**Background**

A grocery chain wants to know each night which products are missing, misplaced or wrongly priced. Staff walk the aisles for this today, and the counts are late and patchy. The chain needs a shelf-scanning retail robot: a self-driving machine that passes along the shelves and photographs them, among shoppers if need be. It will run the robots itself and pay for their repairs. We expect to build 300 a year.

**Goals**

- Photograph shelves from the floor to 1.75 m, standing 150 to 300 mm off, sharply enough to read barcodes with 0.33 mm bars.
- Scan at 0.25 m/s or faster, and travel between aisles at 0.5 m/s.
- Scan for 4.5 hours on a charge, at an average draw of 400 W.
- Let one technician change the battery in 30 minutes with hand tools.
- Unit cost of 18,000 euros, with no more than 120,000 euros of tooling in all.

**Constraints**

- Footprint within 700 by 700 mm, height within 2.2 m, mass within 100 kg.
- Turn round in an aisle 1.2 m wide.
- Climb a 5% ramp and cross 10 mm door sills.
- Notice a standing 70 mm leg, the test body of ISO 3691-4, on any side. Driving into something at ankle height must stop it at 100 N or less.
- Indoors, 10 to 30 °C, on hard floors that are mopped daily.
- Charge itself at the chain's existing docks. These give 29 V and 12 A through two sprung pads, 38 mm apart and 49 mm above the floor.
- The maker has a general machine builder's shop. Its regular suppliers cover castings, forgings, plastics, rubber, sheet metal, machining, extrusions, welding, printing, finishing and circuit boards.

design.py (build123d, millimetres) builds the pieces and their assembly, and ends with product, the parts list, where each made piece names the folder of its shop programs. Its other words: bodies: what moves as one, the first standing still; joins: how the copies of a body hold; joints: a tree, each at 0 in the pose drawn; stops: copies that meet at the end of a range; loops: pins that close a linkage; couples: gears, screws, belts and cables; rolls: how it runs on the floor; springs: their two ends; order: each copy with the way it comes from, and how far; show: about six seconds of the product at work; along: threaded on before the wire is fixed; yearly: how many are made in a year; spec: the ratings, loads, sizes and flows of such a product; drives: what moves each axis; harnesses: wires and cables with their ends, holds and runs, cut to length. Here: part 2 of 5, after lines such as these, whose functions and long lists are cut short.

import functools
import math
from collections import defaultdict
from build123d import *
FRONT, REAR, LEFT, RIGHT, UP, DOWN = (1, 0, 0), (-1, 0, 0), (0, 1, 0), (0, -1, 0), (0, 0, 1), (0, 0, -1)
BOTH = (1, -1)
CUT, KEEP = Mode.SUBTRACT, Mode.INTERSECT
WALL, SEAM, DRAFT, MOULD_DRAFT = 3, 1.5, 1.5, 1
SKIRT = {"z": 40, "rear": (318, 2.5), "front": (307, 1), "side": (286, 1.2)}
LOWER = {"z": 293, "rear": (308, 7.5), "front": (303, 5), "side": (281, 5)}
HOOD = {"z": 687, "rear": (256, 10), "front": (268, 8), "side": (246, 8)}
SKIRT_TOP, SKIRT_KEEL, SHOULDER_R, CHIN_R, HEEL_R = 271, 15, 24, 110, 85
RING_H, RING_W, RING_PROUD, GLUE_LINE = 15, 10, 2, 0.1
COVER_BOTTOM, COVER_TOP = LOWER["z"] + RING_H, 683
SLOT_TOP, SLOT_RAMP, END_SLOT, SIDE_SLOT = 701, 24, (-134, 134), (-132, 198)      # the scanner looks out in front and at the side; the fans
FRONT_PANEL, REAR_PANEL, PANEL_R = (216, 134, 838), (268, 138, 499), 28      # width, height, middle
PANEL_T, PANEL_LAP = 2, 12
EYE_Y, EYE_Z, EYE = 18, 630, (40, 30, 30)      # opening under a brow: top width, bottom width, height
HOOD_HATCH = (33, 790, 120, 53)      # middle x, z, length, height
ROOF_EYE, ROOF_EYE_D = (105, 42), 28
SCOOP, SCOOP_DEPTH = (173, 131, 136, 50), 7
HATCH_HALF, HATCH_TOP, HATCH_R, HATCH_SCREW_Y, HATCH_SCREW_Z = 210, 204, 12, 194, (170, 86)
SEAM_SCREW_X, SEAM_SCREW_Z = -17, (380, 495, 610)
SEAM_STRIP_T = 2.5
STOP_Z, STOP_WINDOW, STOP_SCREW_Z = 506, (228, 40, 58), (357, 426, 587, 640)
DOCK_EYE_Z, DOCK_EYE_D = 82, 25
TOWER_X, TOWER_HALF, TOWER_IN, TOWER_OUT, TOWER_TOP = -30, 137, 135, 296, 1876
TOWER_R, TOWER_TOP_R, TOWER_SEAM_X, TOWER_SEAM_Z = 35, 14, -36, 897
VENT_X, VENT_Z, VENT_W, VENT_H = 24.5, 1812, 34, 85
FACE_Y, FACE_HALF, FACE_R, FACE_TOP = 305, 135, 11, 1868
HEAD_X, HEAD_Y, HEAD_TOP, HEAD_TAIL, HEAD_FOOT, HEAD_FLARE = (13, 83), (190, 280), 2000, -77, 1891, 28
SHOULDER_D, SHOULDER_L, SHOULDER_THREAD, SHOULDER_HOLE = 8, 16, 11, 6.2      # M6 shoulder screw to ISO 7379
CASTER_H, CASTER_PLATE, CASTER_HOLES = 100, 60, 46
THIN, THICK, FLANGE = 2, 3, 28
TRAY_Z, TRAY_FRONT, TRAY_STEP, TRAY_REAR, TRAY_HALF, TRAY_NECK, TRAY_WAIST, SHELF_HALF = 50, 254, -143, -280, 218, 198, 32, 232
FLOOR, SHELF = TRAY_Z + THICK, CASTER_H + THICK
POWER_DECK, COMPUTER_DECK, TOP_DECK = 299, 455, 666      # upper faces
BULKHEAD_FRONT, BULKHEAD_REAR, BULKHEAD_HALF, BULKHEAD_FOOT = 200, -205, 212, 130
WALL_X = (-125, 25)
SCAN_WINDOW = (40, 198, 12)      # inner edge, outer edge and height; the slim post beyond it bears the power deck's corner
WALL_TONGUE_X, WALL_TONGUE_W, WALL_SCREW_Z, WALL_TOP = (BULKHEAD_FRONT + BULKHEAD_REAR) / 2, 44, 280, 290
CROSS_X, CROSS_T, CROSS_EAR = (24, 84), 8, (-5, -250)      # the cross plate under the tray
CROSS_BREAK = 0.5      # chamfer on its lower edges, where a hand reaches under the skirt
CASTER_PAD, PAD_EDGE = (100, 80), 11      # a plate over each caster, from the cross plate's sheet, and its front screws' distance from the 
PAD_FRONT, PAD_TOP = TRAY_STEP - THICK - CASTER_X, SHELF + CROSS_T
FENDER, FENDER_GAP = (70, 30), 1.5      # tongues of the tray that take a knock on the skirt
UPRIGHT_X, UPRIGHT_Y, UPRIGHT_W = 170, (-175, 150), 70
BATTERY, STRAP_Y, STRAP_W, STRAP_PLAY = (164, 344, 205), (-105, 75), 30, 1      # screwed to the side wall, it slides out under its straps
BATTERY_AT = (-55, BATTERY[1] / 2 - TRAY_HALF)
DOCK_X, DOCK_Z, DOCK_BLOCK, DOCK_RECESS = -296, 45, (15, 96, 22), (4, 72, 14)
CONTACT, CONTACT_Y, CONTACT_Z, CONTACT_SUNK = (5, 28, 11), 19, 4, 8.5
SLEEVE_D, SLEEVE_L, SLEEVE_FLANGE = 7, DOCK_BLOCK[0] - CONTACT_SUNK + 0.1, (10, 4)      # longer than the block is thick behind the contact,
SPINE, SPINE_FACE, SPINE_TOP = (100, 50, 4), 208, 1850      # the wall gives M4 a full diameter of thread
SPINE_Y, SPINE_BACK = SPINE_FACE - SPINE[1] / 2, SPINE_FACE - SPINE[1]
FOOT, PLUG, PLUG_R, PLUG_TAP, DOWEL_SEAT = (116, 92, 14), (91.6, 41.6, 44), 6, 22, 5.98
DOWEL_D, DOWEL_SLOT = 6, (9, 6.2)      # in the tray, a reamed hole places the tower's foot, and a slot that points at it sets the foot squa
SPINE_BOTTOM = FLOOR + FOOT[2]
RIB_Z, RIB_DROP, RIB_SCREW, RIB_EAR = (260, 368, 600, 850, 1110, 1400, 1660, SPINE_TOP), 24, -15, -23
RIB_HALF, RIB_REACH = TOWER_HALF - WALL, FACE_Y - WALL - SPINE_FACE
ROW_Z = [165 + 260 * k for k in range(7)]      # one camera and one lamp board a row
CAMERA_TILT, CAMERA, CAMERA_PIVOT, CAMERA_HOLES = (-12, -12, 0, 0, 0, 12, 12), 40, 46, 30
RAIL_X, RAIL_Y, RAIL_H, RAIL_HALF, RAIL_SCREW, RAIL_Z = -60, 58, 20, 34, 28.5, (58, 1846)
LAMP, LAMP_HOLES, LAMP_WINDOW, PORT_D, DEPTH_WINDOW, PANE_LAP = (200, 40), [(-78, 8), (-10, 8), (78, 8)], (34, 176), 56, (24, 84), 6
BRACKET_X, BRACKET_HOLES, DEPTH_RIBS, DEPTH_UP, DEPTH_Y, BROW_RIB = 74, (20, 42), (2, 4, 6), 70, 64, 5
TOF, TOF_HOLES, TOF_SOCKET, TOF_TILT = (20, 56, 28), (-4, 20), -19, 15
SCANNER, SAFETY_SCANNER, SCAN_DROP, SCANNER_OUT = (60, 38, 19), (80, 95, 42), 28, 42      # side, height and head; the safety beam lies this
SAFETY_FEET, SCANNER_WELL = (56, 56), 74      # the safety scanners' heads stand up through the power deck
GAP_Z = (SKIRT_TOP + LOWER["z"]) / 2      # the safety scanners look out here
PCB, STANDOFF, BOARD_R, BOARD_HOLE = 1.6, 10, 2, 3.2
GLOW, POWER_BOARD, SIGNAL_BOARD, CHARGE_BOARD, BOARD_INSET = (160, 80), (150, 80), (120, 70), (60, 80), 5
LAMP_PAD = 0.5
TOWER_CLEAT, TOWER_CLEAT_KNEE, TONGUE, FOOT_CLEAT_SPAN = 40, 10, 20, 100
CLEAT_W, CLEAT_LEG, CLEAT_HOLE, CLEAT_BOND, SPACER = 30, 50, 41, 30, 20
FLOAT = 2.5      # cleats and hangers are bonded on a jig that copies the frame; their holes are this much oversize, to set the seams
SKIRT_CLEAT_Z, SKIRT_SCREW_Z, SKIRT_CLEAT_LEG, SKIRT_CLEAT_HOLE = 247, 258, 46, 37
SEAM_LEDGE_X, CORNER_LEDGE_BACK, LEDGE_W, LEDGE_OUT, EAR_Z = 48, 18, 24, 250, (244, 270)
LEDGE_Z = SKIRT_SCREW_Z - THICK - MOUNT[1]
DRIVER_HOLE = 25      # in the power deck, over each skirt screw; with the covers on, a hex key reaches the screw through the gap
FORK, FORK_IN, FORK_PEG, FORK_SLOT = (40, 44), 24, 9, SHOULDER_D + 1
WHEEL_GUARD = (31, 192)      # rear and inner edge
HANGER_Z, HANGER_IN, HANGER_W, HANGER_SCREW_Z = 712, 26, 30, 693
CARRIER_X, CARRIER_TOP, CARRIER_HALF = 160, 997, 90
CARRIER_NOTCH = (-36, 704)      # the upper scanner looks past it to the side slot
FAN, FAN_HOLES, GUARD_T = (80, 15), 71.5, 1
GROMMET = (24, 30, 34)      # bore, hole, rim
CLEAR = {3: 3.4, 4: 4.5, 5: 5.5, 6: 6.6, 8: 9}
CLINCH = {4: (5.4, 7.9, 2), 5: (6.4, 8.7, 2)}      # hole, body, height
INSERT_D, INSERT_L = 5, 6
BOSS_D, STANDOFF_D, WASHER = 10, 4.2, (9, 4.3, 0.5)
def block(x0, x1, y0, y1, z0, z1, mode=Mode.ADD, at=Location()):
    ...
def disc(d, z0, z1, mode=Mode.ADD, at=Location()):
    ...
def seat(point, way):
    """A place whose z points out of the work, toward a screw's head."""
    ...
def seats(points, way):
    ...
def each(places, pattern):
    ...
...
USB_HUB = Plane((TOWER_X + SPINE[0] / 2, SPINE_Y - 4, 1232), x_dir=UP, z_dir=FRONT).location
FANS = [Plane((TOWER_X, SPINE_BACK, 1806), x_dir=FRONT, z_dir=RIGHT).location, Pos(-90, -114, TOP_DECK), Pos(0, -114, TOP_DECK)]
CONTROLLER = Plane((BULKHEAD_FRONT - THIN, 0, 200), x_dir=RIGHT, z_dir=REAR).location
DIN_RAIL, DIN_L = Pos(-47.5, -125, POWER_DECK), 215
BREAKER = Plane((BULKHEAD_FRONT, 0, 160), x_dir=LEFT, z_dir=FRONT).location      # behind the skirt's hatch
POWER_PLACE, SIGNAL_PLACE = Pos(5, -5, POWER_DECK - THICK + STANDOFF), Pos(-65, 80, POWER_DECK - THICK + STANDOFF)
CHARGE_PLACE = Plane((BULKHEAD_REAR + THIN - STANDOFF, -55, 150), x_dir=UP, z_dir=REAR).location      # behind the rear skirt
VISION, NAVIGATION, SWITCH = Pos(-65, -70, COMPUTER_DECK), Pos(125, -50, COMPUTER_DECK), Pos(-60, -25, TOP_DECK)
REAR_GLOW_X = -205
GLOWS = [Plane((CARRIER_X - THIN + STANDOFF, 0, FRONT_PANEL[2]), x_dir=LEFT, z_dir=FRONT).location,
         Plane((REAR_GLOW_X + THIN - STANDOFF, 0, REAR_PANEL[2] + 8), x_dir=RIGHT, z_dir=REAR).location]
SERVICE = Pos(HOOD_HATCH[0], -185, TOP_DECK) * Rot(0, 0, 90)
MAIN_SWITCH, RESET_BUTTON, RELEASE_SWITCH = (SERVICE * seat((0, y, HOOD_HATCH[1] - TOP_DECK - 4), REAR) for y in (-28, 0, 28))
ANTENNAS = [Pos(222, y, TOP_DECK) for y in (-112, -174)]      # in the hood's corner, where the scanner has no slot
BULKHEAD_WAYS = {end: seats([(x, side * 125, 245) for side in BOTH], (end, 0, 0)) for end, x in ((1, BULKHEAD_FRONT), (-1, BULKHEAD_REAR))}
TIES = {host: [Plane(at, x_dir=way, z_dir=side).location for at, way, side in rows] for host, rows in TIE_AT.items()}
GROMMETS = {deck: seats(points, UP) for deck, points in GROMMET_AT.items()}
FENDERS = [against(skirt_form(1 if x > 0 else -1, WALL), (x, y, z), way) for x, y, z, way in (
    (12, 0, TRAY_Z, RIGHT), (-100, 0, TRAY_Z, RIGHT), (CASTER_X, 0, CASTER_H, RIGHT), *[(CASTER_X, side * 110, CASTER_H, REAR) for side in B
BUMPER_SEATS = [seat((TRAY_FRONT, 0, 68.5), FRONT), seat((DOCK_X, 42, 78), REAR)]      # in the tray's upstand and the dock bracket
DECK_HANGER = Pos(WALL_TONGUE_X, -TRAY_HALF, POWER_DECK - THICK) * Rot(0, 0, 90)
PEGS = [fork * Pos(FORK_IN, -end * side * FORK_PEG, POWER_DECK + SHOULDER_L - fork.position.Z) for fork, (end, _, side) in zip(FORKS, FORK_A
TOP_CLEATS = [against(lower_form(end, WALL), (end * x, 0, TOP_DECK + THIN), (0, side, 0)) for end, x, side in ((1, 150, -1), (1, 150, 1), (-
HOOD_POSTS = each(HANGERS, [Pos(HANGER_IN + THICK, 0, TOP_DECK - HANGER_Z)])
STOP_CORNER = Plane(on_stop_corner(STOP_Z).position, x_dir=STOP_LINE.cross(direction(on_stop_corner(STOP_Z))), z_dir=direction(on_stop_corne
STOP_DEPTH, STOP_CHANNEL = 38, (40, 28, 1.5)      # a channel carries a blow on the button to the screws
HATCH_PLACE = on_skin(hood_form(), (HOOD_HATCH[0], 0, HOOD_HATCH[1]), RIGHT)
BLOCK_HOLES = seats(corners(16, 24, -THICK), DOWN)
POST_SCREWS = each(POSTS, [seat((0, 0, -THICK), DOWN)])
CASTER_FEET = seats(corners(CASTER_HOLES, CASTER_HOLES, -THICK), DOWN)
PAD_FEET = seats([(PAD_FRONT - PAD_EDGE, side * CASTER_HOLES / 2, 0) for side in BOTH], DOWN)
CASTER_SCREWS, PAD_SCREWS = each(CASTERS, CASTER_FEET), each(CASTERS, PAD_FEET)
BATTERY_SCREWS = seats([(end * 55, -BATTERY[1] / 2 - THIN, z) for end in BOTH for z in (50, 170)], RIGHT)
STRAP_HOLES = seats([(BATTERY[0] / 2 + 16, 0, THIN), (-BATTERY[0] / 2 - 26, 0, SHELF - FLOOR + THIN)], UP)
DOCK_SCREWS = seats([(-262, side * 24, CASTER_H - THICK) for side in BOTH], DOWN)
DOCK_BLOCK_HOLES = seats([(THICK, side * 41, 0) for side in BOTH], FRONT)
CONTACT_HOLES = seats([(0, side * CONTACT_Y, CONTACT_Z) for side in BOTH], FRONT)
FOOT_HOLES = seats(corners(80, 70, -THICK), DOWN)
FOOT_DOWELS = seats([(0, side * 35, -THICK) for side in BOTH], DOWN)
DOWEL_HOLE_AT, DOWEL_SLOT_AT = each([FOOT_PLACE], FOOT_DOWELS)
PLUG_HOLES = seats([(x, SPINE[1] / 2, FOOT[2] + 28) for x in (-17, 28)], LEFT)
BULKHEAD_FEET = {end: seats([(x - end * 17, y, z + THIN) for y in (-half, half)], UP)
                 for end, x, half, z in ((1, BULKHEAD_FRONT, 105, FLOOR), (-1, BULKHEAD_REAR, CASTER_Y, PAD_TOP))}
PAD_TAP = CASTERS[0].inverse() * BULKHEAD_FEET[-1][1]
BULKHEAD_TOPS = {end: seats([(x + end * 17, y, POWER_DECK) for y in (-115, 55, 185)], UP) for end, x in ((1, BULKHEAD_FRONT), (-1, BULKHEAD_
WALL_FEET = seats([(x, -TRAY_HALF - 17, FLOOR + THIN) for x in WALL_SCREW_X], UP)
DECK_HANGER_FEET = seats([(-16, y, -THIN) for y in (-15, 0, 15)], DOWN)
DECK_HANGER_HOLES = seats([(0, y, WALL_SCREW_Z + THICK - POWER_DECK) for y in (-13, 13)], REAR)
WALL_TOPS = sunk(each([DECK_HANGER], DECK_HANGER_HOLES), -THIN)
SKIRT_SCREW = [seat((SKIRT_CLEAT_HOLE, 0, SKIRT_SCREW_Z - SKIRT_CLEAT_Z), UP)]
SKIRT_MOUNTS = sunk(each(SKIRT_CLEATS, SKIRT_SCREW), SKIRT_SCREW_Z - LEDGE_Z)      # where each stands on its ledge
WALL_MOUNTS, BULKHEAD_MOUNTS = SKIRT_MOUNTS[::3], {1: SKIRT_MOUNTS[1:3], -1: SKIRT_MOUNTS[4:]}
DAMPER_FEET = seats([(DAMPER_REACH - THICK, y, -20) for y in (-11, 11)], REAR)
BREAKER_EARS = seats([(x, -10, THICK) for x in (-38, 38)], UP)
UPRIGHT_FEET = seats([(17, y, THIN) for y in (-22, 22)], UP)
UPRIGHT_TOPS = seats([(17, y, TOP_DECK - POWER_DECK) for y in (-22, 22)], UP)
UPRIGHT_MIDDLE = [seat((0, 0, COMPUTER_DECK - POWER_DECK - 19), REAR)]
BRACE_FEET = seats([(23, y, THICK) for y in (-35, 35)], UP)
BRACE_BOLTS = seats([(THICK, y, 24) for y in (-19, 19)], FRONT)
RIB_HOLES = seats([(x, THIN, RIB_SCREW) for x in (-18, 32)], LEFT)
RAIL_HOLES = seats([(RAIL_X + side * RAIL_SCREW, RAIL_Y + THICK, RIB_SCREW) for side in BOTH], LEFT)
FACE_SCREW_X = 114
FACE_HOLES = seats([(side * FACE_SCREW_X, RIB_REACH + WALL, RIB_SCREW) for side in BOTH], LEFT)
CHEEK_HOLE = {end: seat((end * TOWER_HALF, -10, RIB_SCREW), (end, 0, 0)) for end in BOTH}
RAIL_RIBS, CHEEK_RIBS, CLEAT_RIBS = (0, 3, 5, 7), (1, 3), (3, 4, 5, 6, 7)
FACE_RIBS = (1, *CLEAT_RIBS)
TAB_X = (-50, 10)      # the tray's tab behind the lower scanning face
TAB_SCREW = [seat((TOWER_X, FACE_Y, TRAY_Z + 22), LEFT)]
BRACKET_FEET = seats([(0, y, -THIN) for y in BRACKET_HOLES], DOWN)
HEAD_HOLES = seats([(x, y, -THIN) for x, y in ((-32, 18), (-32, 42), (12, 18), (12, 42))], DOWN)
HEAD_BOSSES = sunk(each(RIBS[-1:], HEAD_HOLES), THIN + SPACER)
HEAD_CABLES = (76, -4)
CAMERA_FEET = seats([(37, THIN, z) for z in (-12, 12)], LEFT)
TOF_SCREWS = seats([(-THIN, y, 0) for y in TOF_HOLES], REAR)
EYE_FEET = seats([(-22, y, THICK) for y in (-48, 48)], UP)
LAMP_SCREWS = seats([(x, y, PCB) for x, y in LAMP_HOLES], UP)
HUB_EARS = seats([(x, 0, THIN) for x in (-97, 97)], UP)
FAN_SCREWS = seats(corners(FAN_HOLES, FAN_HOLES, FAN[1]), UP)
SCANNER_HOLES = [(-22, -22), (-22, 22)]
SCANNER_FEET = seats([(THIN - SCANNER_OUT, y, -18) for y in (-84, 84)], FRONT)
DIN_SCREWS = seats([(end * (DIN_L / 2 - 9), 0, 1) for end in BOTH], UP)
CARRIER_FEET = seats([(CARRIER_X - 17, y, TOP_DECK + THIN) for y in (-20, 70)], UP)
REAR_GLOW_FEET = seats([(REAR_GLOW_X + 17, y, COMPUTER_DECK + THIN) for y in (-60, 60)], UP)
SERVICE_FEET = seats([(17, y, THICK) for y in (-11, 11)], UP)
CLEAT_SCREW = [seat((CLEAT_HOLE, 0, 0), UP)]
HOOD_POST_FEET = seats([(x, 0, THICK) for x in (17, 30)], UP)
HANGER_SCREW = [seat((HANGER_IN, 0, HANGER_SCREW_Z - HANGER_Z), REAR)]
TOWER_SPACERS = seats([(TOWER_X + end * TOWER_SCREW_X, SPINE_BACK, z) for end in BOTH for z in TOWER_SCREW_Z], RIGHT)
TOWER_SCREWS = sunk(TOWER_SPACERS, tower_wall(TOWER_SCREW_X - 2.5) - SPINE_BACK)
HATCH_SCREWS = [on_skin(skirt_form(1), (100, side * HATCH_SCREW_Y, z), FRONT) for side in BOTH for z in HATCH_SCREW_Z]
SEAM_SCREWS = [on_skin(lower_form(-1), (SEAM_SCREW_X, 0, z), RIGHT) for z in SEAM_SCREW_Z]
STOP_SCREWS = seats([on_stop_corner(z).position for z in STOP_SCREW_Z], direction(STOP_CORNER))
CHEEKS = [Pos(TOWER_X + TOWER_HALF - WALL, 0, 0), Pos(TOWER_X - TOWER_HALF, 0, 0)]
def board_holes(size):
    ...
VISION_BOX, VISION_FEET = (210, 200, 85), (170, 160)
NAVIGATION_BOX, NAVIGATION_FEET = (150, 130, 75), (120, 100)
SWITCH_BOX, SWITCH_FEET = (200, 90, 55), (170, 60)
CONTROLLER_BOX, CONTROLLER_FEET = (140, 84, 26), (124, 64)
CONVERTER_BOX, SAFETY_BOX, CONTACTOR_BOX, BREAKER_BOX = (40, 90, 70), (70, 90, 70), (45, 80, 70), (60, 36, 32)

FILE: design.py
SAFETY_PORTS = {"usb": ("USB-C", (0, 33, SAFETY_BOX[2]), UP)} | {name: (f"pluggable {plug}", (x, y, SAFETY_BOX[2]), UP) for name, plug, x, y in (
    ("button", "3.81 4", -23, -33), ("reset", "3.81 4", 0, -33), ("drives", "3.81 4", 23, -33), ("rear", "3.81 8", -17, -11), ("front", "3.81 8", 17, -11),
    ("rear bumper", "3.81 4", -26, 11), ("front bumper", "3.81 4", -8, 11), ("speeds", "3.81 8", 18, 11), ("supply", "5.08 2", -23, 33), ("contactor", "3.81 4", 23, 33))}
CAMERA_PORTS = {"lan": ("RJ45", (-CAMERA / 2, -18, 0), REAR)}
DEPTH_PORTS = {"usb": ("USB-C", (0, 0, 0), RIGHT)}
TOF_PORTS = {"usb": ("USB-C", (0, TOF_SOCKET, 0), REAR)}
SCANNER_PORTS = {"usb": ("USB-C", (-12, SCANNER[0] / 2, 10), LEFT)}
SAFETY_SCANNER_PORTS = {"usb": ("USB-C", (8, SAFETY_SCANNER[0] / 2, 25), LEFT), "outputs": ("M12 8", (12, -SAFETY_SCANNER[0] / 2, 30), RIGHT)}


# ================================================================ covers
def make_front_skirt():
    with BuildPart() as skirt:
        add(skirt_form(1))
        add(skirt_form(1, WALL), mode=CUT)
        block(SEAM / 2, 400, -400, 400, SKIRT["z"], SKIRT_TOP, KEEP)
        along_z(tower_gap(0), 0, COVER_TOP, CUT)
        along_x(hatch_opening(), 200, 400, CUT)
        pierce(scoop_opening())
    return skirt.part


def make_rear_skirt():
    with BuildPart() as skirt:
        add(skirt_form(-1))
        add(skirt_form(-1, WALL), mode=CUT)
        block(-400, -SEAM / 2, -400, 400, SKIRT["z"], SKIRT_TOP, KEEP)
        along_z(tower_gap(0), 0, COVER_TOP, CUT)
        along_y(arch_opening(), -400, 400, CUT)
        along_x(round_hole(0, DOCK_EYE_Z, DOCK_EYE_D), -400, -200, CUT)
    return skirt.part


def make_skirt_hatch():
    with BuildPart() as hatch:
        add(skirt_form(1))
        add(skirt_form(1, WALL), mode=CUT)
        block(200, 400, -400, 400, SKIRT["z"], SKIRT_TOP, KEEP)
        along_x(hatch_opening(0), 100, 400, KEEP)
        bore(HATCH_SCREWS, CLEAR[4], 5, 1)
    return hatch.part


def make_hatch_ledge(side):
    with BuildPart() as ledge:
        add(skirt_form(1, WALL))
        along_x(rounded(side * (HATCH_HALF - 4), sum(HATCH_SCREW_Z) / 2, 44, 110, 5), 200, 400, KEEP)
        add(skirt_form(1, WALL + 8), mode=CUT)
        bore([s for s in HATCH_SCREWS if side * s.position.Y > 0], INSERT_D, 14)
    return ledge.part


def make_skirt_scoop():
    """The recess in the skirt's right side: it starts flush and deepens toward the front."""
    x, z, length, _ = SCOOP
    start, finish = (on_skin(skirt_form(1), (x + end * length / 2, 0, z), RIGHT).position for end in (-1, 1))
    floor = Plane(start + Vector(0, 0.5, 0), x_dir=finish + Vector(0, SCOOP_DEPTH, 0) - start, z_dir=UP).location
    with BuildPart() as flange:
        add(skirt_form(1, WALL))
        pierce(scoop_opening(8), mode=KEEP)
        add(skirt_form(1, WALL + THIN), mode=CUT)
    with BuildPart() as hollow:
        pierce(scoop_opening(-1.6), mode=Mode.ADD)
        block(-50, 200, -50, 0, -50, 50, KEEP, floor)
    with BuildPart() as scoop:
        add(skirt_form(1))
        pierce(scoop_opening(-0.3), mode=KEEP)
        block(-50, 200, -50, 3.5, -50, 50, KEEP, floor)
        add(flange.part)
        add(hollow.part, mode=CUT)
    return scoop.part


CHEEK_IN = TOWER_OUT - 32


def make_skirt_cheek():
    with BuildPart() as cheek:
        block(0, WALL, CHEEK_IN, TOWER_OUT - SEAM, SKIRT["z"], SKIRT_TOP)
        fillet(cheek.edges().filter_by(Axis.X).group_by(Axis.Z)[0], 10)
    return cheek.part


def make_wheel_guard():      # a shelf in the front skirt, between the open gap and the tyre
    cheek_x = CHEEKS[0].position.X
    with BuildPart() as guard:
        along_z(half_plan(1, SKIRT_CLEAT_Z - CLEAT_BOND, WALL + GLUE_LINE, SKIRT), -WALL / 2, WALL / 2)
        along_z(rounded(WHEEL_GUARD[0] + 200, WHEEL_GUARD[1] + 200, 400, 400, 6), -WALL, WALL, KEEP)
        block(cheek_x - 0.5, cheek_x + WALL + 0.5, CHEEK_IN - 0.5, 400, -WALL, WALL, CUT)
    return guard.part


def make_status_ring(end):
    with BuildPart() as ring:
        along_z(half_plan(end, COVER_BOTTOM, -RING_PROUD), LOWER["z"], COVER_BOTTOM)
        along_z(half_plan(end, COVER_BOTTOM, RING_W - RING_PROUD), LOWER["z"], COVER_BOTTOM, CUT)
        along_z(tower_gap(SEAM), 0, COVER_TOP, CUT)
        block(-0.2, 0.2, -400, 0, 0, COVER_TOP, CUT)
    return ring.part


def make_lower_cover(end):
    with BuildPart() as room:
        add(lower_form(end, WALL))
        add(lower_brow(end, WALL))
    with BuildPart() as cover:
        add(lower_form(end))
        add(lower_brow(end))
        add(room.part, mode=CUT)
        block(end * SEAM / 2, end * 400, -400, 400, COVER_BOTTOM, COVER_TOP, KEEP)
        along_z(tower_gap(SEAM), 0, SLOT_TOP, CUT)
        along_x(eye_opening(end * EYE_Y, EYE_Z), end * 200, end * 400, CUT)
        if end < 0:
            pierce(panel_opening(-1))
            along_x(stop_opening(), -400, -200, CUT)
            bore(SEAM_SCREWS + STOP_SCREWS, CLEAR[4], 5, 1)
    return cover.part


def insert_bosses(places, length):
    """Drafted bosses that run in behind these seats, each cored for a threaded insert."""
    with Locations(*sunk(places, WALL + 1)):
        Cone(BOSS_D / 2, BOSS_D / 2 + length * slope(MOULD_DRAFT), length, align=(Align.CENTER, Align.CENTER, Align.MAX))
    with Locations(*sunk(places, WALL - 1)):
        Cone(INSERT_D / 2 + 0.06, INSERT_D / 2 - 0.04, length + 2, align=(Align.CENTER, Align.CENTER, Align.MAX), mode=CUT)


def behind_seam():
    """The room inside the two lower covers, as seen from the seam's middle screw."""
    halves = [split(lower_form(end, WALL), Plane.YZ, Keep.TOP if end > 0 else Keep.BOTTOM, mode=Mode.PRIVATE) for end in BOTH]
    return SEAM_SCREWS[1].inverse() * (halves[0] + halves[1])


def make_seam_strip():
    room = behind_seam()
    with BuildPart() as joint:
        along_z(rounded(15, 0, 52, SEAM_SCREW_Z[-1] - SEAM_SCREW_Z[0] + 80, 5), -20, 0)
        add(room, mode=KEEP)
        add(Pos(0, 0, -SEAM_STRIP_T) * room, mode=CUT)
        insert_bosses(each([SEAM_SCREWS[1].inverse()], SEAM_SCREWS), 7)
    return joint.part


def stop_recess(t=0):
    with BuildPart() as recess:
        extrude(Pos(0, 0, -STOP_DEPTH - t) * rounded(0, 0, 54 + 2 * t, 66 + 2 * t, 5 + t), STOP_DEPTH + t, taper=-2 * MOULD_DRAFT)
        fillet(recess.faces().sort_by(Axis.Z)[0].edges(), 1.5 + t)
    return recess.part


def behind_stop():
    return STOP_CORNER.inverse() * lower_form(-1, WALL)


def make_stop_holder():
    """Screwed into the rear cover's left corner, it holds the stop button in its recess."""
    room = behind_stop()
    (wide, deep, rim), middle, long = STOP_CHANNEL, (STOP_SCREW_Z[0] + STOP_SCREW_Z[-1]) / 2 - STOP_Z, STOP_SCREW_Z[-1] - STOP_SCREW_Z[0] + 24
    with BuildPart() as hollow:
        extrude(Pos(0, 0, -deep) * rounded(0, middle, wide - 2 * rim, long - 2 * rim, 5 - rim), deep, taper=MOULD_DRAFT)
        add(Pos(0, 0, -WALL) * room, mode=KEEP)
    with BuildPart() as holder:
        extrude(Pos(0, 0, -deep) * rounded(0, middle, wide, long, 5), deep, taper=-MOULD_DRAFT)
        add(hollow.part, mode=CUT)
        add(stop_recess(WALL))
        add(room, mode=KEEP)
        add(stop_recess(), mode=CUT)
        disc(22.4, -STOP_DEPTH - WALL, 0, CUT)      # 22 mm control hole to IEC 60947-5-1, with its keyway
        block(-1.65, 1.65, 0, 13, -STOP_DEPTH - WALL, 0, CUT)
        insert_bosses(each([STOP_CORNER.inverse()], STOP_SCREWS), 7)
    return holder.part


def make_hood():
    with BuildPart() as hood:
        add(hood_form())
        add(hood_form(WALL), mode=CUT)
        block(-400, 400, -400, 400, HOOD["z"], 1100, KEEP)
        along_z(tower_gap(SEAM), 0, 1100, CUT)
        along_z(round_hole(*ROOF_EYE, ROOF_EYE_D), 900, 1100, CUT)
        along_x(slot_opening(END_SLOT), -400, -200, CUT)
        for opening in (hood_slot(FRONT), hood_slot(RIGHT), panel_opening(1), hood_hatch_opening()):
            pierce(opening)
    return hood.part


HATCH_WELL, HATCH_PLAY, HATCH_RIM, MAGNET = (84, 42), 0.5, 1.6, (6, 1.5)
HATCH_MAGNETS, FRAME_MAGNETS = ([HATCH_PLACE * Pos(at) * Rot(flip, 0, 0) * Pos(0, 0, 0.1) for at in corners(100, 28, -WALL - 0.5)] for flip in (0, 180))


def magnet_pockets(places):
    bore(sunk(places, -MAGNET[1]), MAGNET[0] + 0.4, MAGNET[1] + 1)


def make_hatch_frame():
    with BuildPart() as frame:
        block(-69, 69, -37, 37, -WALL - 3.5, 0, at=HATCH_PLACE)
        add(hood_form(WALL), mode=KEEP)
        pierce(HATCH_PLACE * rounded(0, 0, *HATCH_WELL, 5))
        magnet_pockets(FRAME_MAGNETS)
    return frame.part


def make_hood_hatch():
    outer, inner = (rounded(0, 0, HATCH_WELL[0] - 2 * less, HATCH_WELL[1] - 2 * less, 5 - less) for less in (HATCH_PLAY, HATCH_PLAY + HATCH_RIM))
    with BuildPart() as hatch:
        add(hood_form())
        pierce(hood_hatch_opening(-1), mode=KEEP)
        add(hood_form(WALL), mode=CUT)
        extrude(HATCH_PLACE * Pos(0, 0, -2 * WALL) * (outer - inner), WALL + 1)      # locating rim
        magnet_pockets(HATCH_MAGNETS)
        block(HOOD_HATCH[2] / 2 - 4.5, HOOD_HATCH[2], -4, 4, -6, 2, CUT, HATCH_PLACE)      # nail notch
        disc(7, -1.5, 1, CUT, HATCH_PLACE * Pos(HOOD_HATCH[2] / 2 - 11, 0, 0))      # finger dimple
    return hatch.part


def panel_form(end, t):
    """A light panel's outer (t = 0) or inner side: a pad that fills the opening, on a flange that lies behind the cover."""
    face, flange = (panel_place(end).inverse() * (hood_form(depth) if end > 0 else lower_form(-1, depth)) for depth in (t, WALL + t))
    with BuildPart() as pad:
        add(face)
        extrude(Pos(0, 0, -40) * panel_outline(end, 0.2 + t), 70, taper=1.2, mode=KEEP)
        fillet(pad.faces().sort_by_distance((0, 0, 0))[0].edges(), PANEL_T + 1.5 - t)
        add(flange)
    return pad.part


def panel_tool(end):
    """The inner side on a drafted stump."""
    with BuildPart() as stump:
        loft([Pos(0, 0, z) * panel_outline(end, -more) for z, more in ((-50, 48), (30, 30))])
        add(panel_form(end, PANEL_T), mode=KEEP)
    return stump.part


def make_light_panel(end):
    width, height, _ = FRONT_PANEL if end > 0 else REAR_PANEL
    with BuildPart() as panel:
        add(panel_form(end, 0))
        Box(width + 2 * PANEL_LAP, height + 2 * PANEL_LAP, 100, mode=KEEP)
        add(panel_form(end, PANEL_T), mode=CUT)
    return panel.part


def make_tower_cover(end):
    with BuildPart() as cover:
        add(tower_form(end))
        add(tower_form(end, WALL), mode=CUT)
        block(TOWER_SEAM_X + end * 0.5, end * 400, 0, TOWER_OUT, TOWER_SEAM_Z, HEAD_TOP, KEEP)
        for opening in tower_openings(end):
            along_x(opening, TOWER_X + end * 100, end * 400, CUT)
        along_y(vent_opening(end), 100, SPINE_BACK, CUT)
        bore(TOWER_SCREWS, CLEAR[4], 5, 1)
        for place, d in roof_holes(end):
            bore([place], d, 10)
    return cover.part


def roof_holes(end):      # for the top housing's legs and cables
    holes = [(s.position, 12) for s in each(RIBS[-1:], HEAD_HOLES)] + [((RIBS[-1] * Pos(HEAD_CABLES[0], HEAD_CABLES[1] + 3)).position, 25)]
    return [(seat((p.X, p.Y, TOWER_TOP + 1), UP), d) for p, d in holes if end * (p.X - TOWER_SEAM_X) > 0]


def make_tower_cheek():
    with BuildPart() as cheek:
        block(0, WALL, SPINE_FACE + RIB_EAR, TOWER_OUT, LOWER["z"], TOWER_SEAM_Z - SEAM)
        bore(seats([(WALL, SPINE_FACE + CHEEK_HOLE[1].position.Y, RIB_Z[k] + RIB_SCREW) for k in CHEEK_RIBS], FRONT), CLEAR[4], WALL)
    return cheek.part


VENT_T = 0.8


def make_vent():
    with BuildPart() as vent:
        with BuildSketch():
            RectangleRounded(VENT_W + 12, VENT_H + 10, 3)
            with GridLocations(4, 21, 8, 4):
                SlotOverall(19, 1.4, rotation=90, mode=CUT)
        extrude(amount=-VENT_T)
    return vent.part


def face_windows(z0, z1):
    windows = [(z, rounded(TOWER_X + RAIL_X, z, *LAMP_WINDOW, 8)) for z in ROW_Z] + [(z, round_hole(TOWER_X, z, PORT_D)) for z in PORTS_Z]
    windows += [(p.position.Z, rounded(p.position.X, p.position.Z, *DEPTH_WINDOW, 8)) for p in DEPTH_CAMERAS]
    return [outline for z, outline in sorted(windows, key=lambda w: w[0]) if z0 < z < z1]


UPPER_FACE = (LOWER["z"], FACE_TOP, each([RIBS[k] for k in FACE_RIBS], FACE_HOLES))
LOWER_FACE = (SKIRT["z"], SKIRT_TOP, each(RIBS[:1], FACE_HOLES) + TAB_SCREW)


def make_scanning_face(z0, z1, screws):
    with BuildPart() as face:
        add(face_form(z0, z1))
        add(face_form(z0, z1, WALL), mode=CUT)
        block(-400, 400, TOWER_OUT + 0.2, 400, 0, HEAD_TOP, KEEP)
        for window in face_windows(z0, z1):
            along_y(window, TOWER_OUT, 400, CUT)
        bore(screws, CLEAR[4], WALL)
    return face.part


def make_pane(window):
    with BuildPart() as pane:
        along_z(rounded(0, 0, window[0] + 2 * PANE_LAP, window[1] + 2 * PANE_LAP, 8), 0, THIN)
    return pane.part


def make_camera_pane():
    with BuildPart() as pane:
        disc(PORT_D + 2 * PANE_LAP, 0, THIN)
    return pane.part


COLLAR = (PORT_D + 2 * PANE_LAP, 42, 10)      # keeps the lamps' light out of the lens


def under_head():
    """What the top housing stands on and closes over."""
    roof = [(x, TOWER_TOP + 0.5 - abs(x - TOWER_X) * slope(DRAFT)) for x in (-200, TOWER_X, 200)]
    with BuildPart() as room:
        along_y(polygon([*roof, (200, TOWER_TOP - 100), (-200, TOWER_TOP - 100)]), 100, 400)
        add(head_form(WALL))
    return room.part

def head_moulding():
    with BuildPart() as housing:
        add(head_form())
        add(under_head(), mode=CUT)
        length = HEAD_FOOT - WALL - SPINE_TOP - SPACER
        with Locations(*HEAD_BOSSES):
            Cone(BOSS_D / 2 + length * slope(MOULD_DRAFT), BOSS_D / 2, length + 1, align=(Align.CENTER, Align.CENTER, Align.MAX))
        bore(HEAD_BOSSES, INSERT_D, INSERT_L + 2)
        with Locations(*sunk(HEAD_BOSSES, INSERT_L + 2)):
            Cone(INSERT_D / 2 - 0.2, INSERT_D / 2, length - INSERT_L - 2, align=(Align.CENTER, Align.CENTER, Align.MAX), mode=CUT)
    return housing.part


def make_top_housing():
    with BuildPart() as housing:
        add(head_moulding())
        bore(HEAD_EYES + [RANGER], HEAD_EYE_HOLE, WALL + 1)
        bore(each(HEAD_EYES + [RANGER], EYE_PEG_AT), EYE_PEG_HOLE, WALL + 1)
    return housing.part


def cleat_section(band, rise=0):
    return [(z * slope(band["side"][1]), z) for z in (rise, -CLEAT_BOND)]


def make_cover_cleat():      # bonded inside a lower cover, it lies on the top deck
    with BuildPart() as cleat:
        along_y(strip([(CLEAT_LEG, 0), *cleat_section(LOWER)], THIN), -CLEAT_W / 2, CLEAT_W / 2)
        bore(CLEAT_SCREW, 5 + FLOAT, THIN)
    return cleat.part


def make_skirt_cleat():      # bonded inside a skirt, it lies on a rubber mount
    rise = SKIRT_SCREW_Z - SKIRT_CLEAT_Z
    with BuildPart() as cleat:
        along_y(strip([(SKIRT_CLEAT_LEG, rise), *cleat_section(SKIRT, rise)], THICK), -CLEAT_W / 2, CLEAT_W / 2)
        bore(SKIRT_SCREW, 5 + FLOAT, THICK)
    return cleat.part


def make_cover_fork():      # bonded in a lower cover's foot, it slides onto a peg of the power deck with either notch
    long, wide = FORK
    with BuildPart() as fork:
        along_y(strip([(CLEAT_BOND * slope(LOWER["side"][1]), CLEAT_BOND), (0, 0), (long, 0)], THICK), -wide / 2, wide / 2)
        for side in BOTH:
            flank = [(FORK_SLOT / 2, FORK_PEG), (FORK_SLOT / 2, wide / 2 - 7), (FORK_SLOT / 2 + 4, wide / 2)]
            along_z(polygon([(FORK_IN + way * x, side * y) for way in BOTH for x, y in flank[::way]]), 0, THICK, CUT)
            disc(FORK_SLOT, 0, THICK, CUT, Pos(FORK_IN, side * FORK_PEG))
    return fork.part


def make_edge_cleat(span):
    """Bonded inside a tower cover's outboard edge; its tongue slides behind a rib's tab and takes the scanning face's screw. With a span it has a tongue for either cover."""
    back, half = RIB_REACH - THIN, (span + TOWER_CLEAT) / 2
    knee = back - TOWER_CLEAT_KNEE
    with BuildPart() as cleat:
        along_x(rounded(knee - 8 - TOWER_CLEAT / 2, 0, TOWER_CLEAT, 2 * half, 3), RIB_HALF - THIN, RIB_HALF)
        for z in {-span / 2, span / 2}:
            along_z(strip([(RIB_HALF, knee - 12), (RIB_HALF, knee), (RIB_HALF - TOWER_CLEAT_KNEE, back), (FACE_SCREW_X - TONGUE / 2, back)], THIN), z - TONGUE / 2, z + TONGUE / 2)
            bore([seat((FACE_SCREW_X, back, z), LEFT)], CLINCH[4][0], THIN)
    return cleat.part


def make_hood_hanger(lean):
    """Bonded inside the hood; its tab and screw show in the slot."""
    with BuildPart() as hanger:
        along_y(strip([(36 * slope(lean), 36), (0, 0), (HANGER_IN, 0), (HANGER_IN, -28)], THICK), -HANGER_W / 2, HANGER_W / 2)
        bore(HANGER_SCREW, 4 + FLOAT, THICK)
    return hanger.part


def make_hood_post():
    with BuildPart() as post:
        along_y(strip([(0, 37), (0, 0), (38, 0)], THICK), -HANGER_W / 2, HANGER_W / 2)
        bore(HOOD_POST_FEET, CLEAR[4], THICK)
        bore([seat((0, 0, HANGER_SCREW_Z - TOP_DECK), REAR)], CLINCH[4][0], THICK)
    return post.part


# ================================================================ frame
def cable_ways(host):
    """Grommet holes, and a pair of slots for each cable tie."""
    if host in GROMMETS:
        bore(GROMMETS[host], GROMMET[1], THICK)
    for place in each(TIES.get(host, []), [Pos(0, side * 4.5) for side in BOTH]):
        extrude(place * rounded(0, 0, 7, 3.5, 1), -THICK, mode=CUT)


def camera_seat(place, t):
    bore([place], EYE_BARREL[0] + 0.3, t)
    bore(each([place], EYE_PEG_AT), EYE_PEG_HOLE, t)


def make_chassis_tray():
    lip = TRAY_Z + 34
    nose = round(on_skin(skirt_form(1, WALL), (0, 120, lip), FRONT).position.X - FENDER_GAP, 1)
    with BuildPart() as tray:
        along_y(strip([(TRAY_REAR, CASTER_H), (TRAY_STEP, CASTER_H), (TRAY_STEP, TRAY_Z), (TRAY_FRONT, TRAY_Z)], THICK), -SHELF_HALF, SHELF_HALF)
        fillet(tray.edges().filter_by(Axis.Z).group_by(Axis.X)[0], 25)
        along_z(rounded(WALL_X[0] + 95, -TRAY_HALF, 200, 2 * FLANGE + 8, 6), TRAY_Z, FLOOR)      # the side wall stands here
        for side in BOTH:      # wheel openings
            along_z(rounded(TRAY_WAIST + 200, side * (TRAY_NECK + 50), 400, 100, 6), TRAY_Z, FLOOR, CUT)
        for place in FENDERS:
            extrude(place * rounded(FENDER_GAP + FENDER[0] / 2, 0, *FENDER, 8), THICK, dir=UP)
        block(TRAY_FRONT - 9, 300, -124, 124, TRAY_Z, FLOOR, CUT)
        along_y(strip([(TRAY_FRONT - 20, TRAY_Z), (TRAY_FRONT, TRAY_Z), (TRAY_FRONT, lip), (nose, lip)], THICK), -120, 120)
        along_x(strip([(TRAY_NECK, TRAY_Z), (FACE_Y - WALL, TRAY_Z), (FACE_Y - WALL, lip)], THICK), *TAB_X)
        bore(each(BLOCKS, BLOCK_HOLES) + POST_SCREWS, CLEAR[6], THICK)
        bore(each([FOOT_PLACE], FOOT_HOLES), CLEAR[8], THICK)
        bore([DOWEL_HOLE_AT], DOWEL_D, THICK)
        with BuildSketch(Plane(DOWEL_SLOT_AT.position, x_dir=LEFT, z_dir=UP)):
            SlotOverall(*DOWEL_SLOT)
        extrude(amount=THICK, mode=CUT)
        bore(CASTER_SCREWS + PAD_SCREWS, CLEAR[6], 2 * THICK)
        bore(each(STRAPS, STRAP_HOLES) + DOCK_SCREWS + BULKHEAD_FEET[1] + WALL_FEET, CLINCH[5][0], 2 * THICK)
        bore(TAB_SCREW, CLINCH[4][0], WALL + THICK)
        bore(BUMPER_SEATS[:1], EYE_BARREL[0] + 0.3, THICK)
        cable_ways("Chassis tray-1")
    return tray.part


CROSS_SCREWS = sunk(each(BLOCKS, BLOCK_HOLES), -CROSS_T)


def make_cross_plate():
    """Clamped under the tray by both pivot blocks, it takes the wheels' overhang; its ear backs the corner of the right wheel's opening as far as the side wall."""
    (rear, front), (ear_x, ear_y) = CROSS_X, CROSS_EAR
    with BuildPart() as plate:
        along_z(polygon([CROSS_EAR, (TRAY_WAIST, ear_y), (TRAY_WAIST, -TRAY_NECK), (front, -TRAY_NECK), (front, TRAY_NECK), (rear, TRAY_NECK), (rear, -140), (ear_x, -190)], 6),
                TRAY_Z - CROSS_T, TRAY_Z)
        bore(each(STRAPS, STRAP_HOLES[:1]) + WALL_FEET[1:], 12, THIN + THICK + CROSS_T)      # room for the tray's nuts
        chamfer(plate.faces().sort_by(Axis.Z)[0].edges(), CROSS_BREAK)
        bore(CROSS_SCREWS, CLEAR[6], CROSS_T)
    return plate.part


def make_caster_pad():
    """Screwed onto the shelf and tapped for a caster's screws, it hands a knock on the caster to the tray's step and to the rear bulkhead, which stands on it."""
    with BuildPart() as pad:
        along_z(rounded(PAD_FRONT - CASTER_PAD[0] / 2, 0, *CASTER_PAD, 6), THICK, THICK + CROSS_T)
        bore(CASTER_FEET + PAD_FEET, 6, 2 * THICK + CROSS_T)
        bore([PAD_TAP], 5, THIN + CROSS_T)
    return pad.part


def feet(size, grip):
    return seats(corners(*size, -grip), DOWN)


def mount_ledge(x, side):
    """Bent outward from an ear's lower edge, it carries one of the skirt's mounts."""
    section = [(side * TRAY_HALF, EAR_Z[0]), (side * TRAY_HALF, LEDGE_Z - THIN), (side * LEDGE_OUT, LEDGE_Z - THIN)]
    along_x(strip(section[::side], THIN), x - LEDGE_W / 2, x + LEDGE_W / 2)


def make_bulkhead(end):
    (x, z), waist, shoulder = (BULKHEAD_FRONT, FLOOR) if end > 0 else (BULKHEAD_REAR, PAD_TOP), 176, 240
    top, (inner, outer, high) = POWER_DECK - THICK, SCAN_WINDOW
    section = [(x - end * FLANGE, z), (x, z), (x, top - THIN), (x + end * FLANGE, top - THIN)]
    foot = [(BULKHEAD_FOOT, z - 1), (BULKHEAD_FOOT, waist), (BULKHEAD_HALF, shoulder)] if end > 0 else [(BULKHEAD_HALF, z - 1)]
    half = foot + [(BULKHEAD_HALF, top + 1)]
    with BuildPart() as bulkhead:
        along_y(strip(section[::end], THIN), -300, 300)
        along_x(polygon(half + [(-y, h) for y, h in half[::-1]]), -300, 300, KEEP)
        for side in BOTH:
            ear = [(x, side * BULKHEAD_HALF), (x, side * (TRAY_HALF + THIN)), (x - end * (CORNER_LEDGE_BACK + LEDGE_W / 2), side * (TRAY_HALF + THIN))]
            along_z(strip(ear[::end * side], THIN), *EAR_Z)
            mount_ledge(x - end * CORNER_LEDGE_BACK, side)
        bore(BULKHEAD_MOUNTS[end], CLINCH[5][0], THIN)
        bore(BULKHEAD_FEET[end], CLEAR[5], THIN)
        bore(BULKHEAD_TOPS[end], CLINCH[5][0], THICK + THIN)
        bore(BULKHEAD_WAYS[end], GROMMET[1], THIN)
        bore(each([SAFETY_SCANNERS[end < 0]], SCANNER_FEET), CLINCH[4][0], 2 * THIN)
        bore([SCANNER_WELLS[end < 0]], SCANNER_WELL, THICK + THIN)
        for side in BOTH:      # the scanner sees the flanks through these
            along_x(rounded(side * (inner + outer) / 2, GAP_Z - 1, outer - inner, high, 4), x - 10, x + 10, CUT)
        if end > 0:
            along_x(rounded(0, 108, 190, 64, 16), x - 10, x + 10, CUT)      # reach to the brakes from the hatch
            bore(each([CONTROLLER], feet(CONTROLLER_FEET, THIN)), CLEAR[4], THIN)
            bore(each([BREAKER], BREAKER_EARS), CLINCH[4][0], THICK + THIN)
            bore(each(DAMPER_BRACKETS, DAMPER_FEET), CLINCH[5][0], THICK + THIN)
            cable_ways("Front bulkhead-1")
        else:
            bore(GROMMETS["Chassis tray-1"][:1], GROMMET[2] + 4, 0, CROSS_T + THIN)
            bore(each([CHARGE_PLACE], board_holes(CHARGE_BOARD)), STANDOFF_D, STANDOFF + PCB)
            cable_ways("Rear bulkhead-1")
    return bulkhead.part


def make_damper_bracket():
    with BuildPart() as bracket:
        along_y(strip([(DAMPER_REACH, -30), (DAMPER_REACH, 0), (-10, 0)], THICK), -20, 20)
        bore(DAMPER_FEET, CLEAR[5], THICK)
        disc(SHOULDER_HOLE, -THICK, 0, CUT)
    return bracket.part


def make_deck_hanger():
    with BuildPart() as hanger:
        along_y(strip([(THIN, THIN - FLANGE), (THIN, 0), (THIN - FLANGE, 0)], THIN), -WALL_TONGUE_W / 2, WALL_TONGUE_W / 2)
        bore(DECK_HANGER_FEET, CLEAR[4], THIN)
        bore(DECK_HANGER_HOLES, CLINCH[5][0], THIN)
    return hanger.part


def make_side_wall():
    """The battery drawer's front: it passes under the status ring, and carries one mount of each skirt half."""
    tip = SEAM_LEDGE_X + LEDGE_W / 2
    with BuildPart() as wall:
        along_x(strip([(-TRAY_HALF - FLANGE, FLOOR), (-TRAY_HALF, FLOOR), (-TRAY_HALF, WALL_TOP)], THIN), WALL_X[0], tip)
        along_y(rounded(WALL_X[1] + 50, EAR_Z[0] - 150, 100, 300, 6), -300, 0, CUT)      # only an ear reaches on over the wheel
        along_y(rounded(BATTERY_AT[0], EAR_Z[0] - 70, 70, 140, 12), -300, 0, CUT)      # the rear ledge is bent up out of this window
        for end in BOTH:
            along_y(rounded(WALL_TONGUE_X + end * (WALL_TONGUE_W / 2 + 100), EAR_Z[1] + 50, 200, 100, 2), -300, 0, CUT)
            mount_ledge(end * SEAM_LEDGE_X, -1)
        bore(WALL_MOUNTS, CLINCH[5][0], THIN)
        bore(each([BATTERY_PLACE], BATTERY_SCREWS), CLEAR[6], THIN)
        bore(WALL_FEET + WALL_TOPS, CLEAR[5], THIN)
    return wall.part


def make_battery_strap():
    half, top, step = BATTERY[0] / 2 + STRAP_PLAY, BATTERY[2] + STRAP_PLAY, SHELF - FLOOR
    with BuildPart() as strap:
        along_y(strip([(-half - 38, step), (-half, step), (-half, top), (half, top), (half, 0), (half + 26, 0)], THIN), -STRAP_W / 2, STRAP_W / 2)
        bore(STRAP_HOLES, CLEAR[5], THIN)
    return strap.part


def make_dock_bracket():
    with BuildPart() as bracket:
        along_y(strip([(-250, CASTER_H), (DOCK_X, CASTER_H), (DOCK_X, DOCK_Z - 13)], THICK), -56, 56)
        along_x(rounded(0, DOCK_Z - 4, 60, 52, 5), DOCK_X, DOCK_X + THICK, CUT)
        bore(DOCK_SCREWS, CLEAR[5], THICK)
        bore(each([DOCK], DOCK_BLOCK_HOLES), CLEAR[4], THICK)
        bore(BUMPER_SEATS[1:], EYE_BARREL[0] + 0.3, THICK)
        camera_seat(NUTTED_EYES[2], THICK)
    return bracket.part


def contact_pocket(side):
    return rounded(side * CONTACT_Y, CONTACT_Z, CONTACT[1] + 0.4, CONTACT[2] + 0.4, 3.2)


def make_charging_block():
    deep, wide, high = DOCK_BLOCK
    with BuildPart() as body:
        block(-deep, 0, -wide / 2, wide / 2, -high / 2, high / 2)
        along_x(rounded(0, high / 2, DOCK_RECESS[1], 2 * DOCK_RECESS[2], 3.2), -deep, DOCK_RECESS[0] - deep, CUT)
        for side in BOTH:
            along_x(contact_pocket(side), -deep, CONTACT_SUNK - deep, CUT)
        bore(CONTACT_HOLES, SLEEVE_D, deep)
        bore(DOCK_BLOCK_HOLES, 4, deep + THICK)
    return body.part


def make_charging_contact():
    with BuildPart() as contact:
        along_x(rounded(0, 0, *CONTACT[1:], 3), -CONTACT[0], 0)
        bore([seat((0, 0, 0), FRONT)], 4, CONTACT[0])
    return contact.part


SLEEVE_PLAY, SLEEVE_LEAD = 0.1, 0.3


def make_contact_sleeve():
    """Carries the current from a charging contact through the block to its cable lug."""
    shank, (flange, thick) = SLEEVE_D - SLEEVE_PLAY, SLEEVE_FLANGE
    with BuildPart() as sleeve:
        turned([(CLEAR[4], -thick), (flange, -thick), (flange, 0), (shank, 0), (shank, SLEEVE_L - SLEEVE_LEAD), (shank - 2 * SLEEVE_LEAD, SLEEVE_L), (CLEAR[4], SLEEVE_L)])
    return sleeve.part


def deck_plate(z, inset):
    for end in BOTH:
        along_z(half_plan(end, z, inset), z - THICK, z)
    along_z(rounded(TOWER_X, SPINE_BACK + 99, 2 * TOWER_HALF + 4, 200, 5), z - THICK, z, CUT)


DECK_INSET, FLEX = 16, (5, 8)


def make_power_deck():
    with BuildPart() as deck:
        deck_plate(POWER_DECK, DECK_INSET)
        bore(BULKHEAD_TOPS[1] + BULKHEAD_TOPS[-1], CLEAR[5], THICK)
        bore(SCANNER_WELLS, SCANNER_WELL, THICK)
        bore(sunk(SKIRT_MOUNTS, LEDGE_Z - POWER_DECK), DRIVER_HOLE, THICK)
        bore(PEGS, SHOULDER_HOLE, SHOULDER_L + THICK)
        bore(each(UPRIGHTS, UPRIGHT_FEET) + each(BRACES[:1], BRACE_FEET), CLINCH[5][0], 2 * THICK)
        bore(each([DIN_RAIL], DIN_SCREWS) + each([DECK_HANGER], DECK_HANGER_FEET), CLINCH[4][0], 2 * THICK)
        bore(each([POWER_PLACE], board_holes(POWER_BOARD)) + each([SIGNAL_PLACE], board_holes(SIGNAL_BOARD)), STANDOFF_D, STANDOFF + PCB)
        cable_ways("Power deck-1")
    return deck.part


def make_computer_deck():
    y0, y1, half = UPRIGHT_Y[0] + THIN, UPRIGHT_Y[1] - THIN, UPRIGHT_X + UPRIGHT_W / 2
    with BuildPart() as deck:
        along_x(strip([(y1, COMPUTER_DECK - 30), (y1, COMPUTER_DECK), (y0, COMPUTER_DECK), (y0, COMPUTER_DECK - 30)], THICK), -half, half)
        bore(each(UPRIGHTS, UPRIGHT_MIDDLE), CLINCH[5][0], THIN + THICK)
        bore(each([VISION], feet(VISION_FEET, THICK)) + each([NAVIGATION], feet(NAVIGATION_FEET, THICK)), CLEAR[4], THICK)
        bore(REAR_GLOW_FEET, CLINCH[4][0], THIN + THICK)
        cable_ways("Computer deck-1")
    return deck.part


def scanner_screws(grip):
    return seats([(x, y, -grip) for x, y in SCANNER_HOLES], DOWN)


def make_top_deck():
    with BuildPart() as deck:
        deck_plate(TOP_DECK, 12)
        bore(each(UPRIGHTS, UPRIGHT_TOPS), CLEAR[5], THICK)
        bore(each(BRACES[1:], BRACE_FEET) + each(TOP_CLEATS, CLEAT_SCREW) + CARRIER_FEET, CLINCH[5][0], 2 * THICK)
        bore(each(HOOD_POSTS, HOOD_POST_FEET) + each([SERVICE], SERVICE_FEET) + sunk(each(FANS[1:], FAN_SCREWS[::3]), FAN[1]), CLINCH[4][0], 2 * THICK)
        bore(each(EYE_BRACKETS, EYE_FEET) + each([SWITCH], feet(SWITCH_FEET, THICK)), CLEAR[4], THICK)
        bore(each([UPPER_SCANNER], scanner_screws(THICK)), CLEAR[3], THICK)
        bore(FANS[1:], FAN[0] - 4, THICK)
        bore(ANTENNAS, EYE_BARREL[0] + 0.3, THICK)
        cable_ways("Top deck-1")
    return deck.part


def make_upright():
    top = TOP_DECK - THICK - POWER_DECK
    with BuildPart() as upright:
        along_y(strip([(FLANGE, top), (0, top), (0, 0), (FLANGE, 0)], THIN), -UPRIGHT_W / 2, UPRIGHT_W / 2)
        along_z(strip([(THIN, 0), (THIN, UPRIGHT_W / 2 + 6), (-14, UPRIGHT_W / 2 + 6)], THIN), 20, top - 40)      # stiffening lips
        along_z(strip([(-14, -UPRIGHT_W / 2 - 6), (THIN, -UPRIGHT_W / 2 - 6), (THIN, 0)], THIN), 20, top - 40)
        bore(UPRIGHT_FEET + UPRIGHT_MIDDLE, CLEAR[5], THIN)
        bore(UPRIGHT_TOPS, CLINCH[5][0], THICK + THIN)
    return upright.part


def make_spine_brace():
    with BuildPart() as brace:
        along_y(strip([(0, 36), (0, 0), (34, 0)], THICK), -SPINE[0] / 2, SPINE[0] / 2)
        bore(BRACE_FEET, CLEAR[5], THICK)
        bore(BRACE_BOLTS, CLEAR[6], THICK)
    return brace.part


def make_hood_carrier():
    with BuildPart() as carrier:
        along_y(strip([(CARRIER_X - FLANGE, TOP_DECK), (CARRIER_X, TOP_DECK), (CARRIER_X, CARRIER_TOP), (ROOF_EYE[0] - 18, CARRIER_TOP)], THIN), -CARRIER_HALF, CARRIER_HALF)
        for z, wide, high in ((748, 60, 44), (935, 120, 70)):
            along_x(rounded(0, z, wide, high, 15), CARRIER_X - 5, CARRIER_X + 5, CUT)
        along_x(rounded(CARRIER_NOTCH[0] - 50, CARRIER_NOTCH[1] - 50, 100, 100, 5), CARRIER_X - FLANGE, CARRIER_X, CUT)
        bore(CARRIER_FEET, CLEAR[5], THIN)
        bore(each(GLOWS[:1], board_holes(GLOW)), STANDOFF_D, STANDOFF + PCB)
        camera_seat(NUTTED_EYES[1], THIN)
        cable_ways("Hood carrier-1")
    return carrier.part


def make_rear_light_bracket():
    with BuildPart() as bracket:
        along_y(strip([(REAR_GLOW_X, COMPUTER_DECK + 98), (REAR_GLOW_X, COMPUTER_DECK), (REAR_GLOW_X + FLANGE, COMPUTER_DECK)], THIN), -85, 85)
        bore(REAR_GLOW_FEET, CLEAR[4], THIN)
        bore(each(GLOWS[1:], board_holes(GLOW)), STANDOFF_D, STANDOFF + PCB)
    return bracket.part


def make_service_bracket():
    with BuildPart() as bracket:
        along_y(strip([(0, 140), (0, 0), (FLANGE, 0)], THICK), -20, 20)
        along_x(rounded(0, 122, 84, 36, 5), 0, THICK)
        bore(SERVICE_FEET, CLEAR[4], THICK)
        bore(each([SERVICE.inverse()], [MAIN_SWITCH, RESET_BUTTON, RELEASE_SWITCH]), EYE_BARREL[0] + 0.3, THICK)
    return bracket.part


def make_scanner_bracket():
    nose = SAFETY_SCANNER[0] / 2
    half = [(-SCANNER_OUT - 1, 96), (16 - SCANNER_OUT, 96), (nose + 1, nose)]
    with BuildPart() as bracket:
        along_y(strip([(nose, 0), (-SCANNER_OUT, 0), (-SCANNER_OUT, -FLANGE)], THIN), -95, 95)
        along_z(polygon(half + [(x, -y) for x, y in half[::-1]]), -FLANGE, FLANGE, KEEP)
        bore(SCANNER_FEET, CLEAR[4], THIN)
        bore(feet(SAFETY_FEET, THIN), CLEAR[4], THIN)
    return bracket.part


def tof_seat(place):
    bore(each([place], TOF_SCREWS), CLEAR[3], THIN + 1, 1)
    block(-THIN - 1, 1, TOF_SOCKET - 8, TOF_SOCKET + 8, -6, 6, CUT, place)


def make_eye_bracket():
    with BuildPart() as bracket:
        along_y(strip([(-44 * slope(TOF_TILT), -44), (0, 0), (-32, 0)], THIN), -58, 58)
        bore(EYE_FEET, CLINCH[4][0], THICK + THIN)
        tof_seat(EYE_TOF)
    return bracket.part

# ================================================================ tower
def make_tower_foot():
    with BuildPart() as foot:
        along_z(rounded(0, 0, *FOOT[:2], PLUG_R), 0, FOOT[2])
        along_z(rounded(0, 0, *PLUG[:2], PLUG_R), FOOT[2], FOOT[2] + PLUG[2])
        chamfer(foot.faces().sort_by(Axis.Z)[-1].edges(), 1)
        bore(FOOT_HOLES, 8, THICK + FOOT[2])
        bore(FOOT_DOWELS, DOWEL_SEAT, THICK + FOOT[2])
        bore(PLUG_HOLES, 8, PLUG_TAP)
        bore(PLUG_HOLES, 6.8, PLUG_TAP + 4)
    return foot.part


SPINE_TAPS = each(RIBS, RIB_HOLES) + each(ROWS, CAMERA_FEET) + each([USB_HUB], HUB_EARS)
SPINE_TAPS = sunk(SPINE_TAPS, THIN) + TOWER_SPACERS + sunk(each(FANS[:1], FAN_SCREWS), FAN[1])
KEYHOLE, SPINE_KEYHOLES = 12, each(sunk(each(BRACES, BRACE_BOLTS), THICK + SPINE[1]), [Rot(180, 0, 0)])      # the braces' screws and their key go in through these
AIR_HOLE, SPINE_AIR = 24, each(FANS[:1], [Pos(x, y) for x, y in ((-27, 4), (0, 8), (27, 4), (-14, -20), (14, -20))])      # the fan draws through the spine


def make_spine():
    length, width, wall = SPINE
    with BuildPart() as spine:
        with BuildSketch(Plane.XY.offset(SPINE_BOTTOM)):
            with Locations((TOWER_X, SPINE_Y)):
                Rectangle(length, width)
                Rectangle(length - 2 * wall, width - 2 * wall, mode=CUT)
        extrude(amount=SPINE_TOP - SPINE_BOTTOM)
        bore(SPINE_TAPS, 4, wall)
        bore(each([FOOT_PLACE], PLUG_HOLES), CLEAR[8], wall)
        bore(each(BRACES, BRACE_BOLTS), CLEAR[6], THICK + wall)
        bore(SPINE_KEYHOLES, KEYHOLE, wall)
        bore(SPINE_AIR, AIR_HOLE, width)
    return spine.part


RIB_TIES, TIE_TAB_Y, TIE_TAB_Z = (-108, -70, 116), RIB_EAR - 6, -12


def make_tower_rib():
    with BuildPart() as rib:
        block(6 - RIB_HALF, RIB_HALF - 6, 6, RAIL_Y - 6, -THIN, 0)
        along_x(strip([(12, 0), (0, 0), (0, -RIB_DROP)], THIN), -48, 48)
        along_x(strip([(RAIL_Y, -RIB_DROP), (RAIL_Y, 0), (RAIL_Y - 12, 0)], THIN), RAIL_X - RAIL_HALF - 3, RAIL_X + RAIL_HALF + 3)
        for end in BOTH:
            block(end * 53, end * (RIB_HALF - 6), RIB_EAR, 6, -THIN, 0)
            along_y(strip([(end * RIB_HALF, -RIB_DROP), (end * RIB_HALF, 0), (end * (RIB_HALF - 12), 0)][::end], THIN), RIB_EAR, 20)
            along_x(strip([(RIB_REACH, -RIB_DROP), (RIB_REACH, 0), (RAIL_Y - 12, 0)], THIN), end * 105, end * 123)
            bore(each([Pos(end * BRACKET_X, 0, 0)], BRACKET_FEET), CLEAR[4], THIN)
        for x in RIB_TIES:
            along_x(strip([(RIB_EAR + 1, 0), (TIE_TAB_Y, 0), (TIE_TAB_Y, -18)], THIN), x - 4, x + 4)
            for side in BOTH:      # a waist for the cable tie
                block(x + side * 2.5, x + side * 4, TIE_TAB_Y, TIE_TAB_Y + THIN, TIE_TAB_Z - 3, TIE_TAB_Z + 3, CUT)
        disc(24, -THIN, 0, CUT, Pos(HEAD_CABLES))
        bore(RIB_HOLES + HEAD_HOLES, CLEAR[4], THIN)
        bore(RAIL_HOLES + FACE_HOLES + list(CHEEK_HOLE.values()), CLINCH[4][0], THICK + THIN)
    return rib.part


def rail_section():
    """A finned channel on two feet; the lamp boards lie on its back."""
    base = RAIL_H - 5
    half = [(1, 5), (1.4, base), (13.6, base), (14, 5), (16, 5), (16.4, base), (20, base), (20, 0), (RAIL_HALF, 0), (RAIL_HALF, THICK), (23, THICK), (23, RAIL_H)]
    return half + [(-x, y) for x, y in half[::-1]]


RAIL_FIXINGS = each([RAIL.inverse() * RIBS[k] for k in RAIL_RIBS], RAIL_HOLES)
RAIL_TAPS = sunk(each([RAIL.inverse() * lamp for lamp in LAMPS], LAMP_SCREWS), PCB + LAMP_PAD)


def make_light_rail():
    with BuildPart() as rail:
        along_z(polygon(rail_section()), *RAIL_Z)
        bore(RAIL_FIXINGS, CLEAR[4], THICK)
        bore(RAIL_TAPS, 3, 5)
    return rail.part
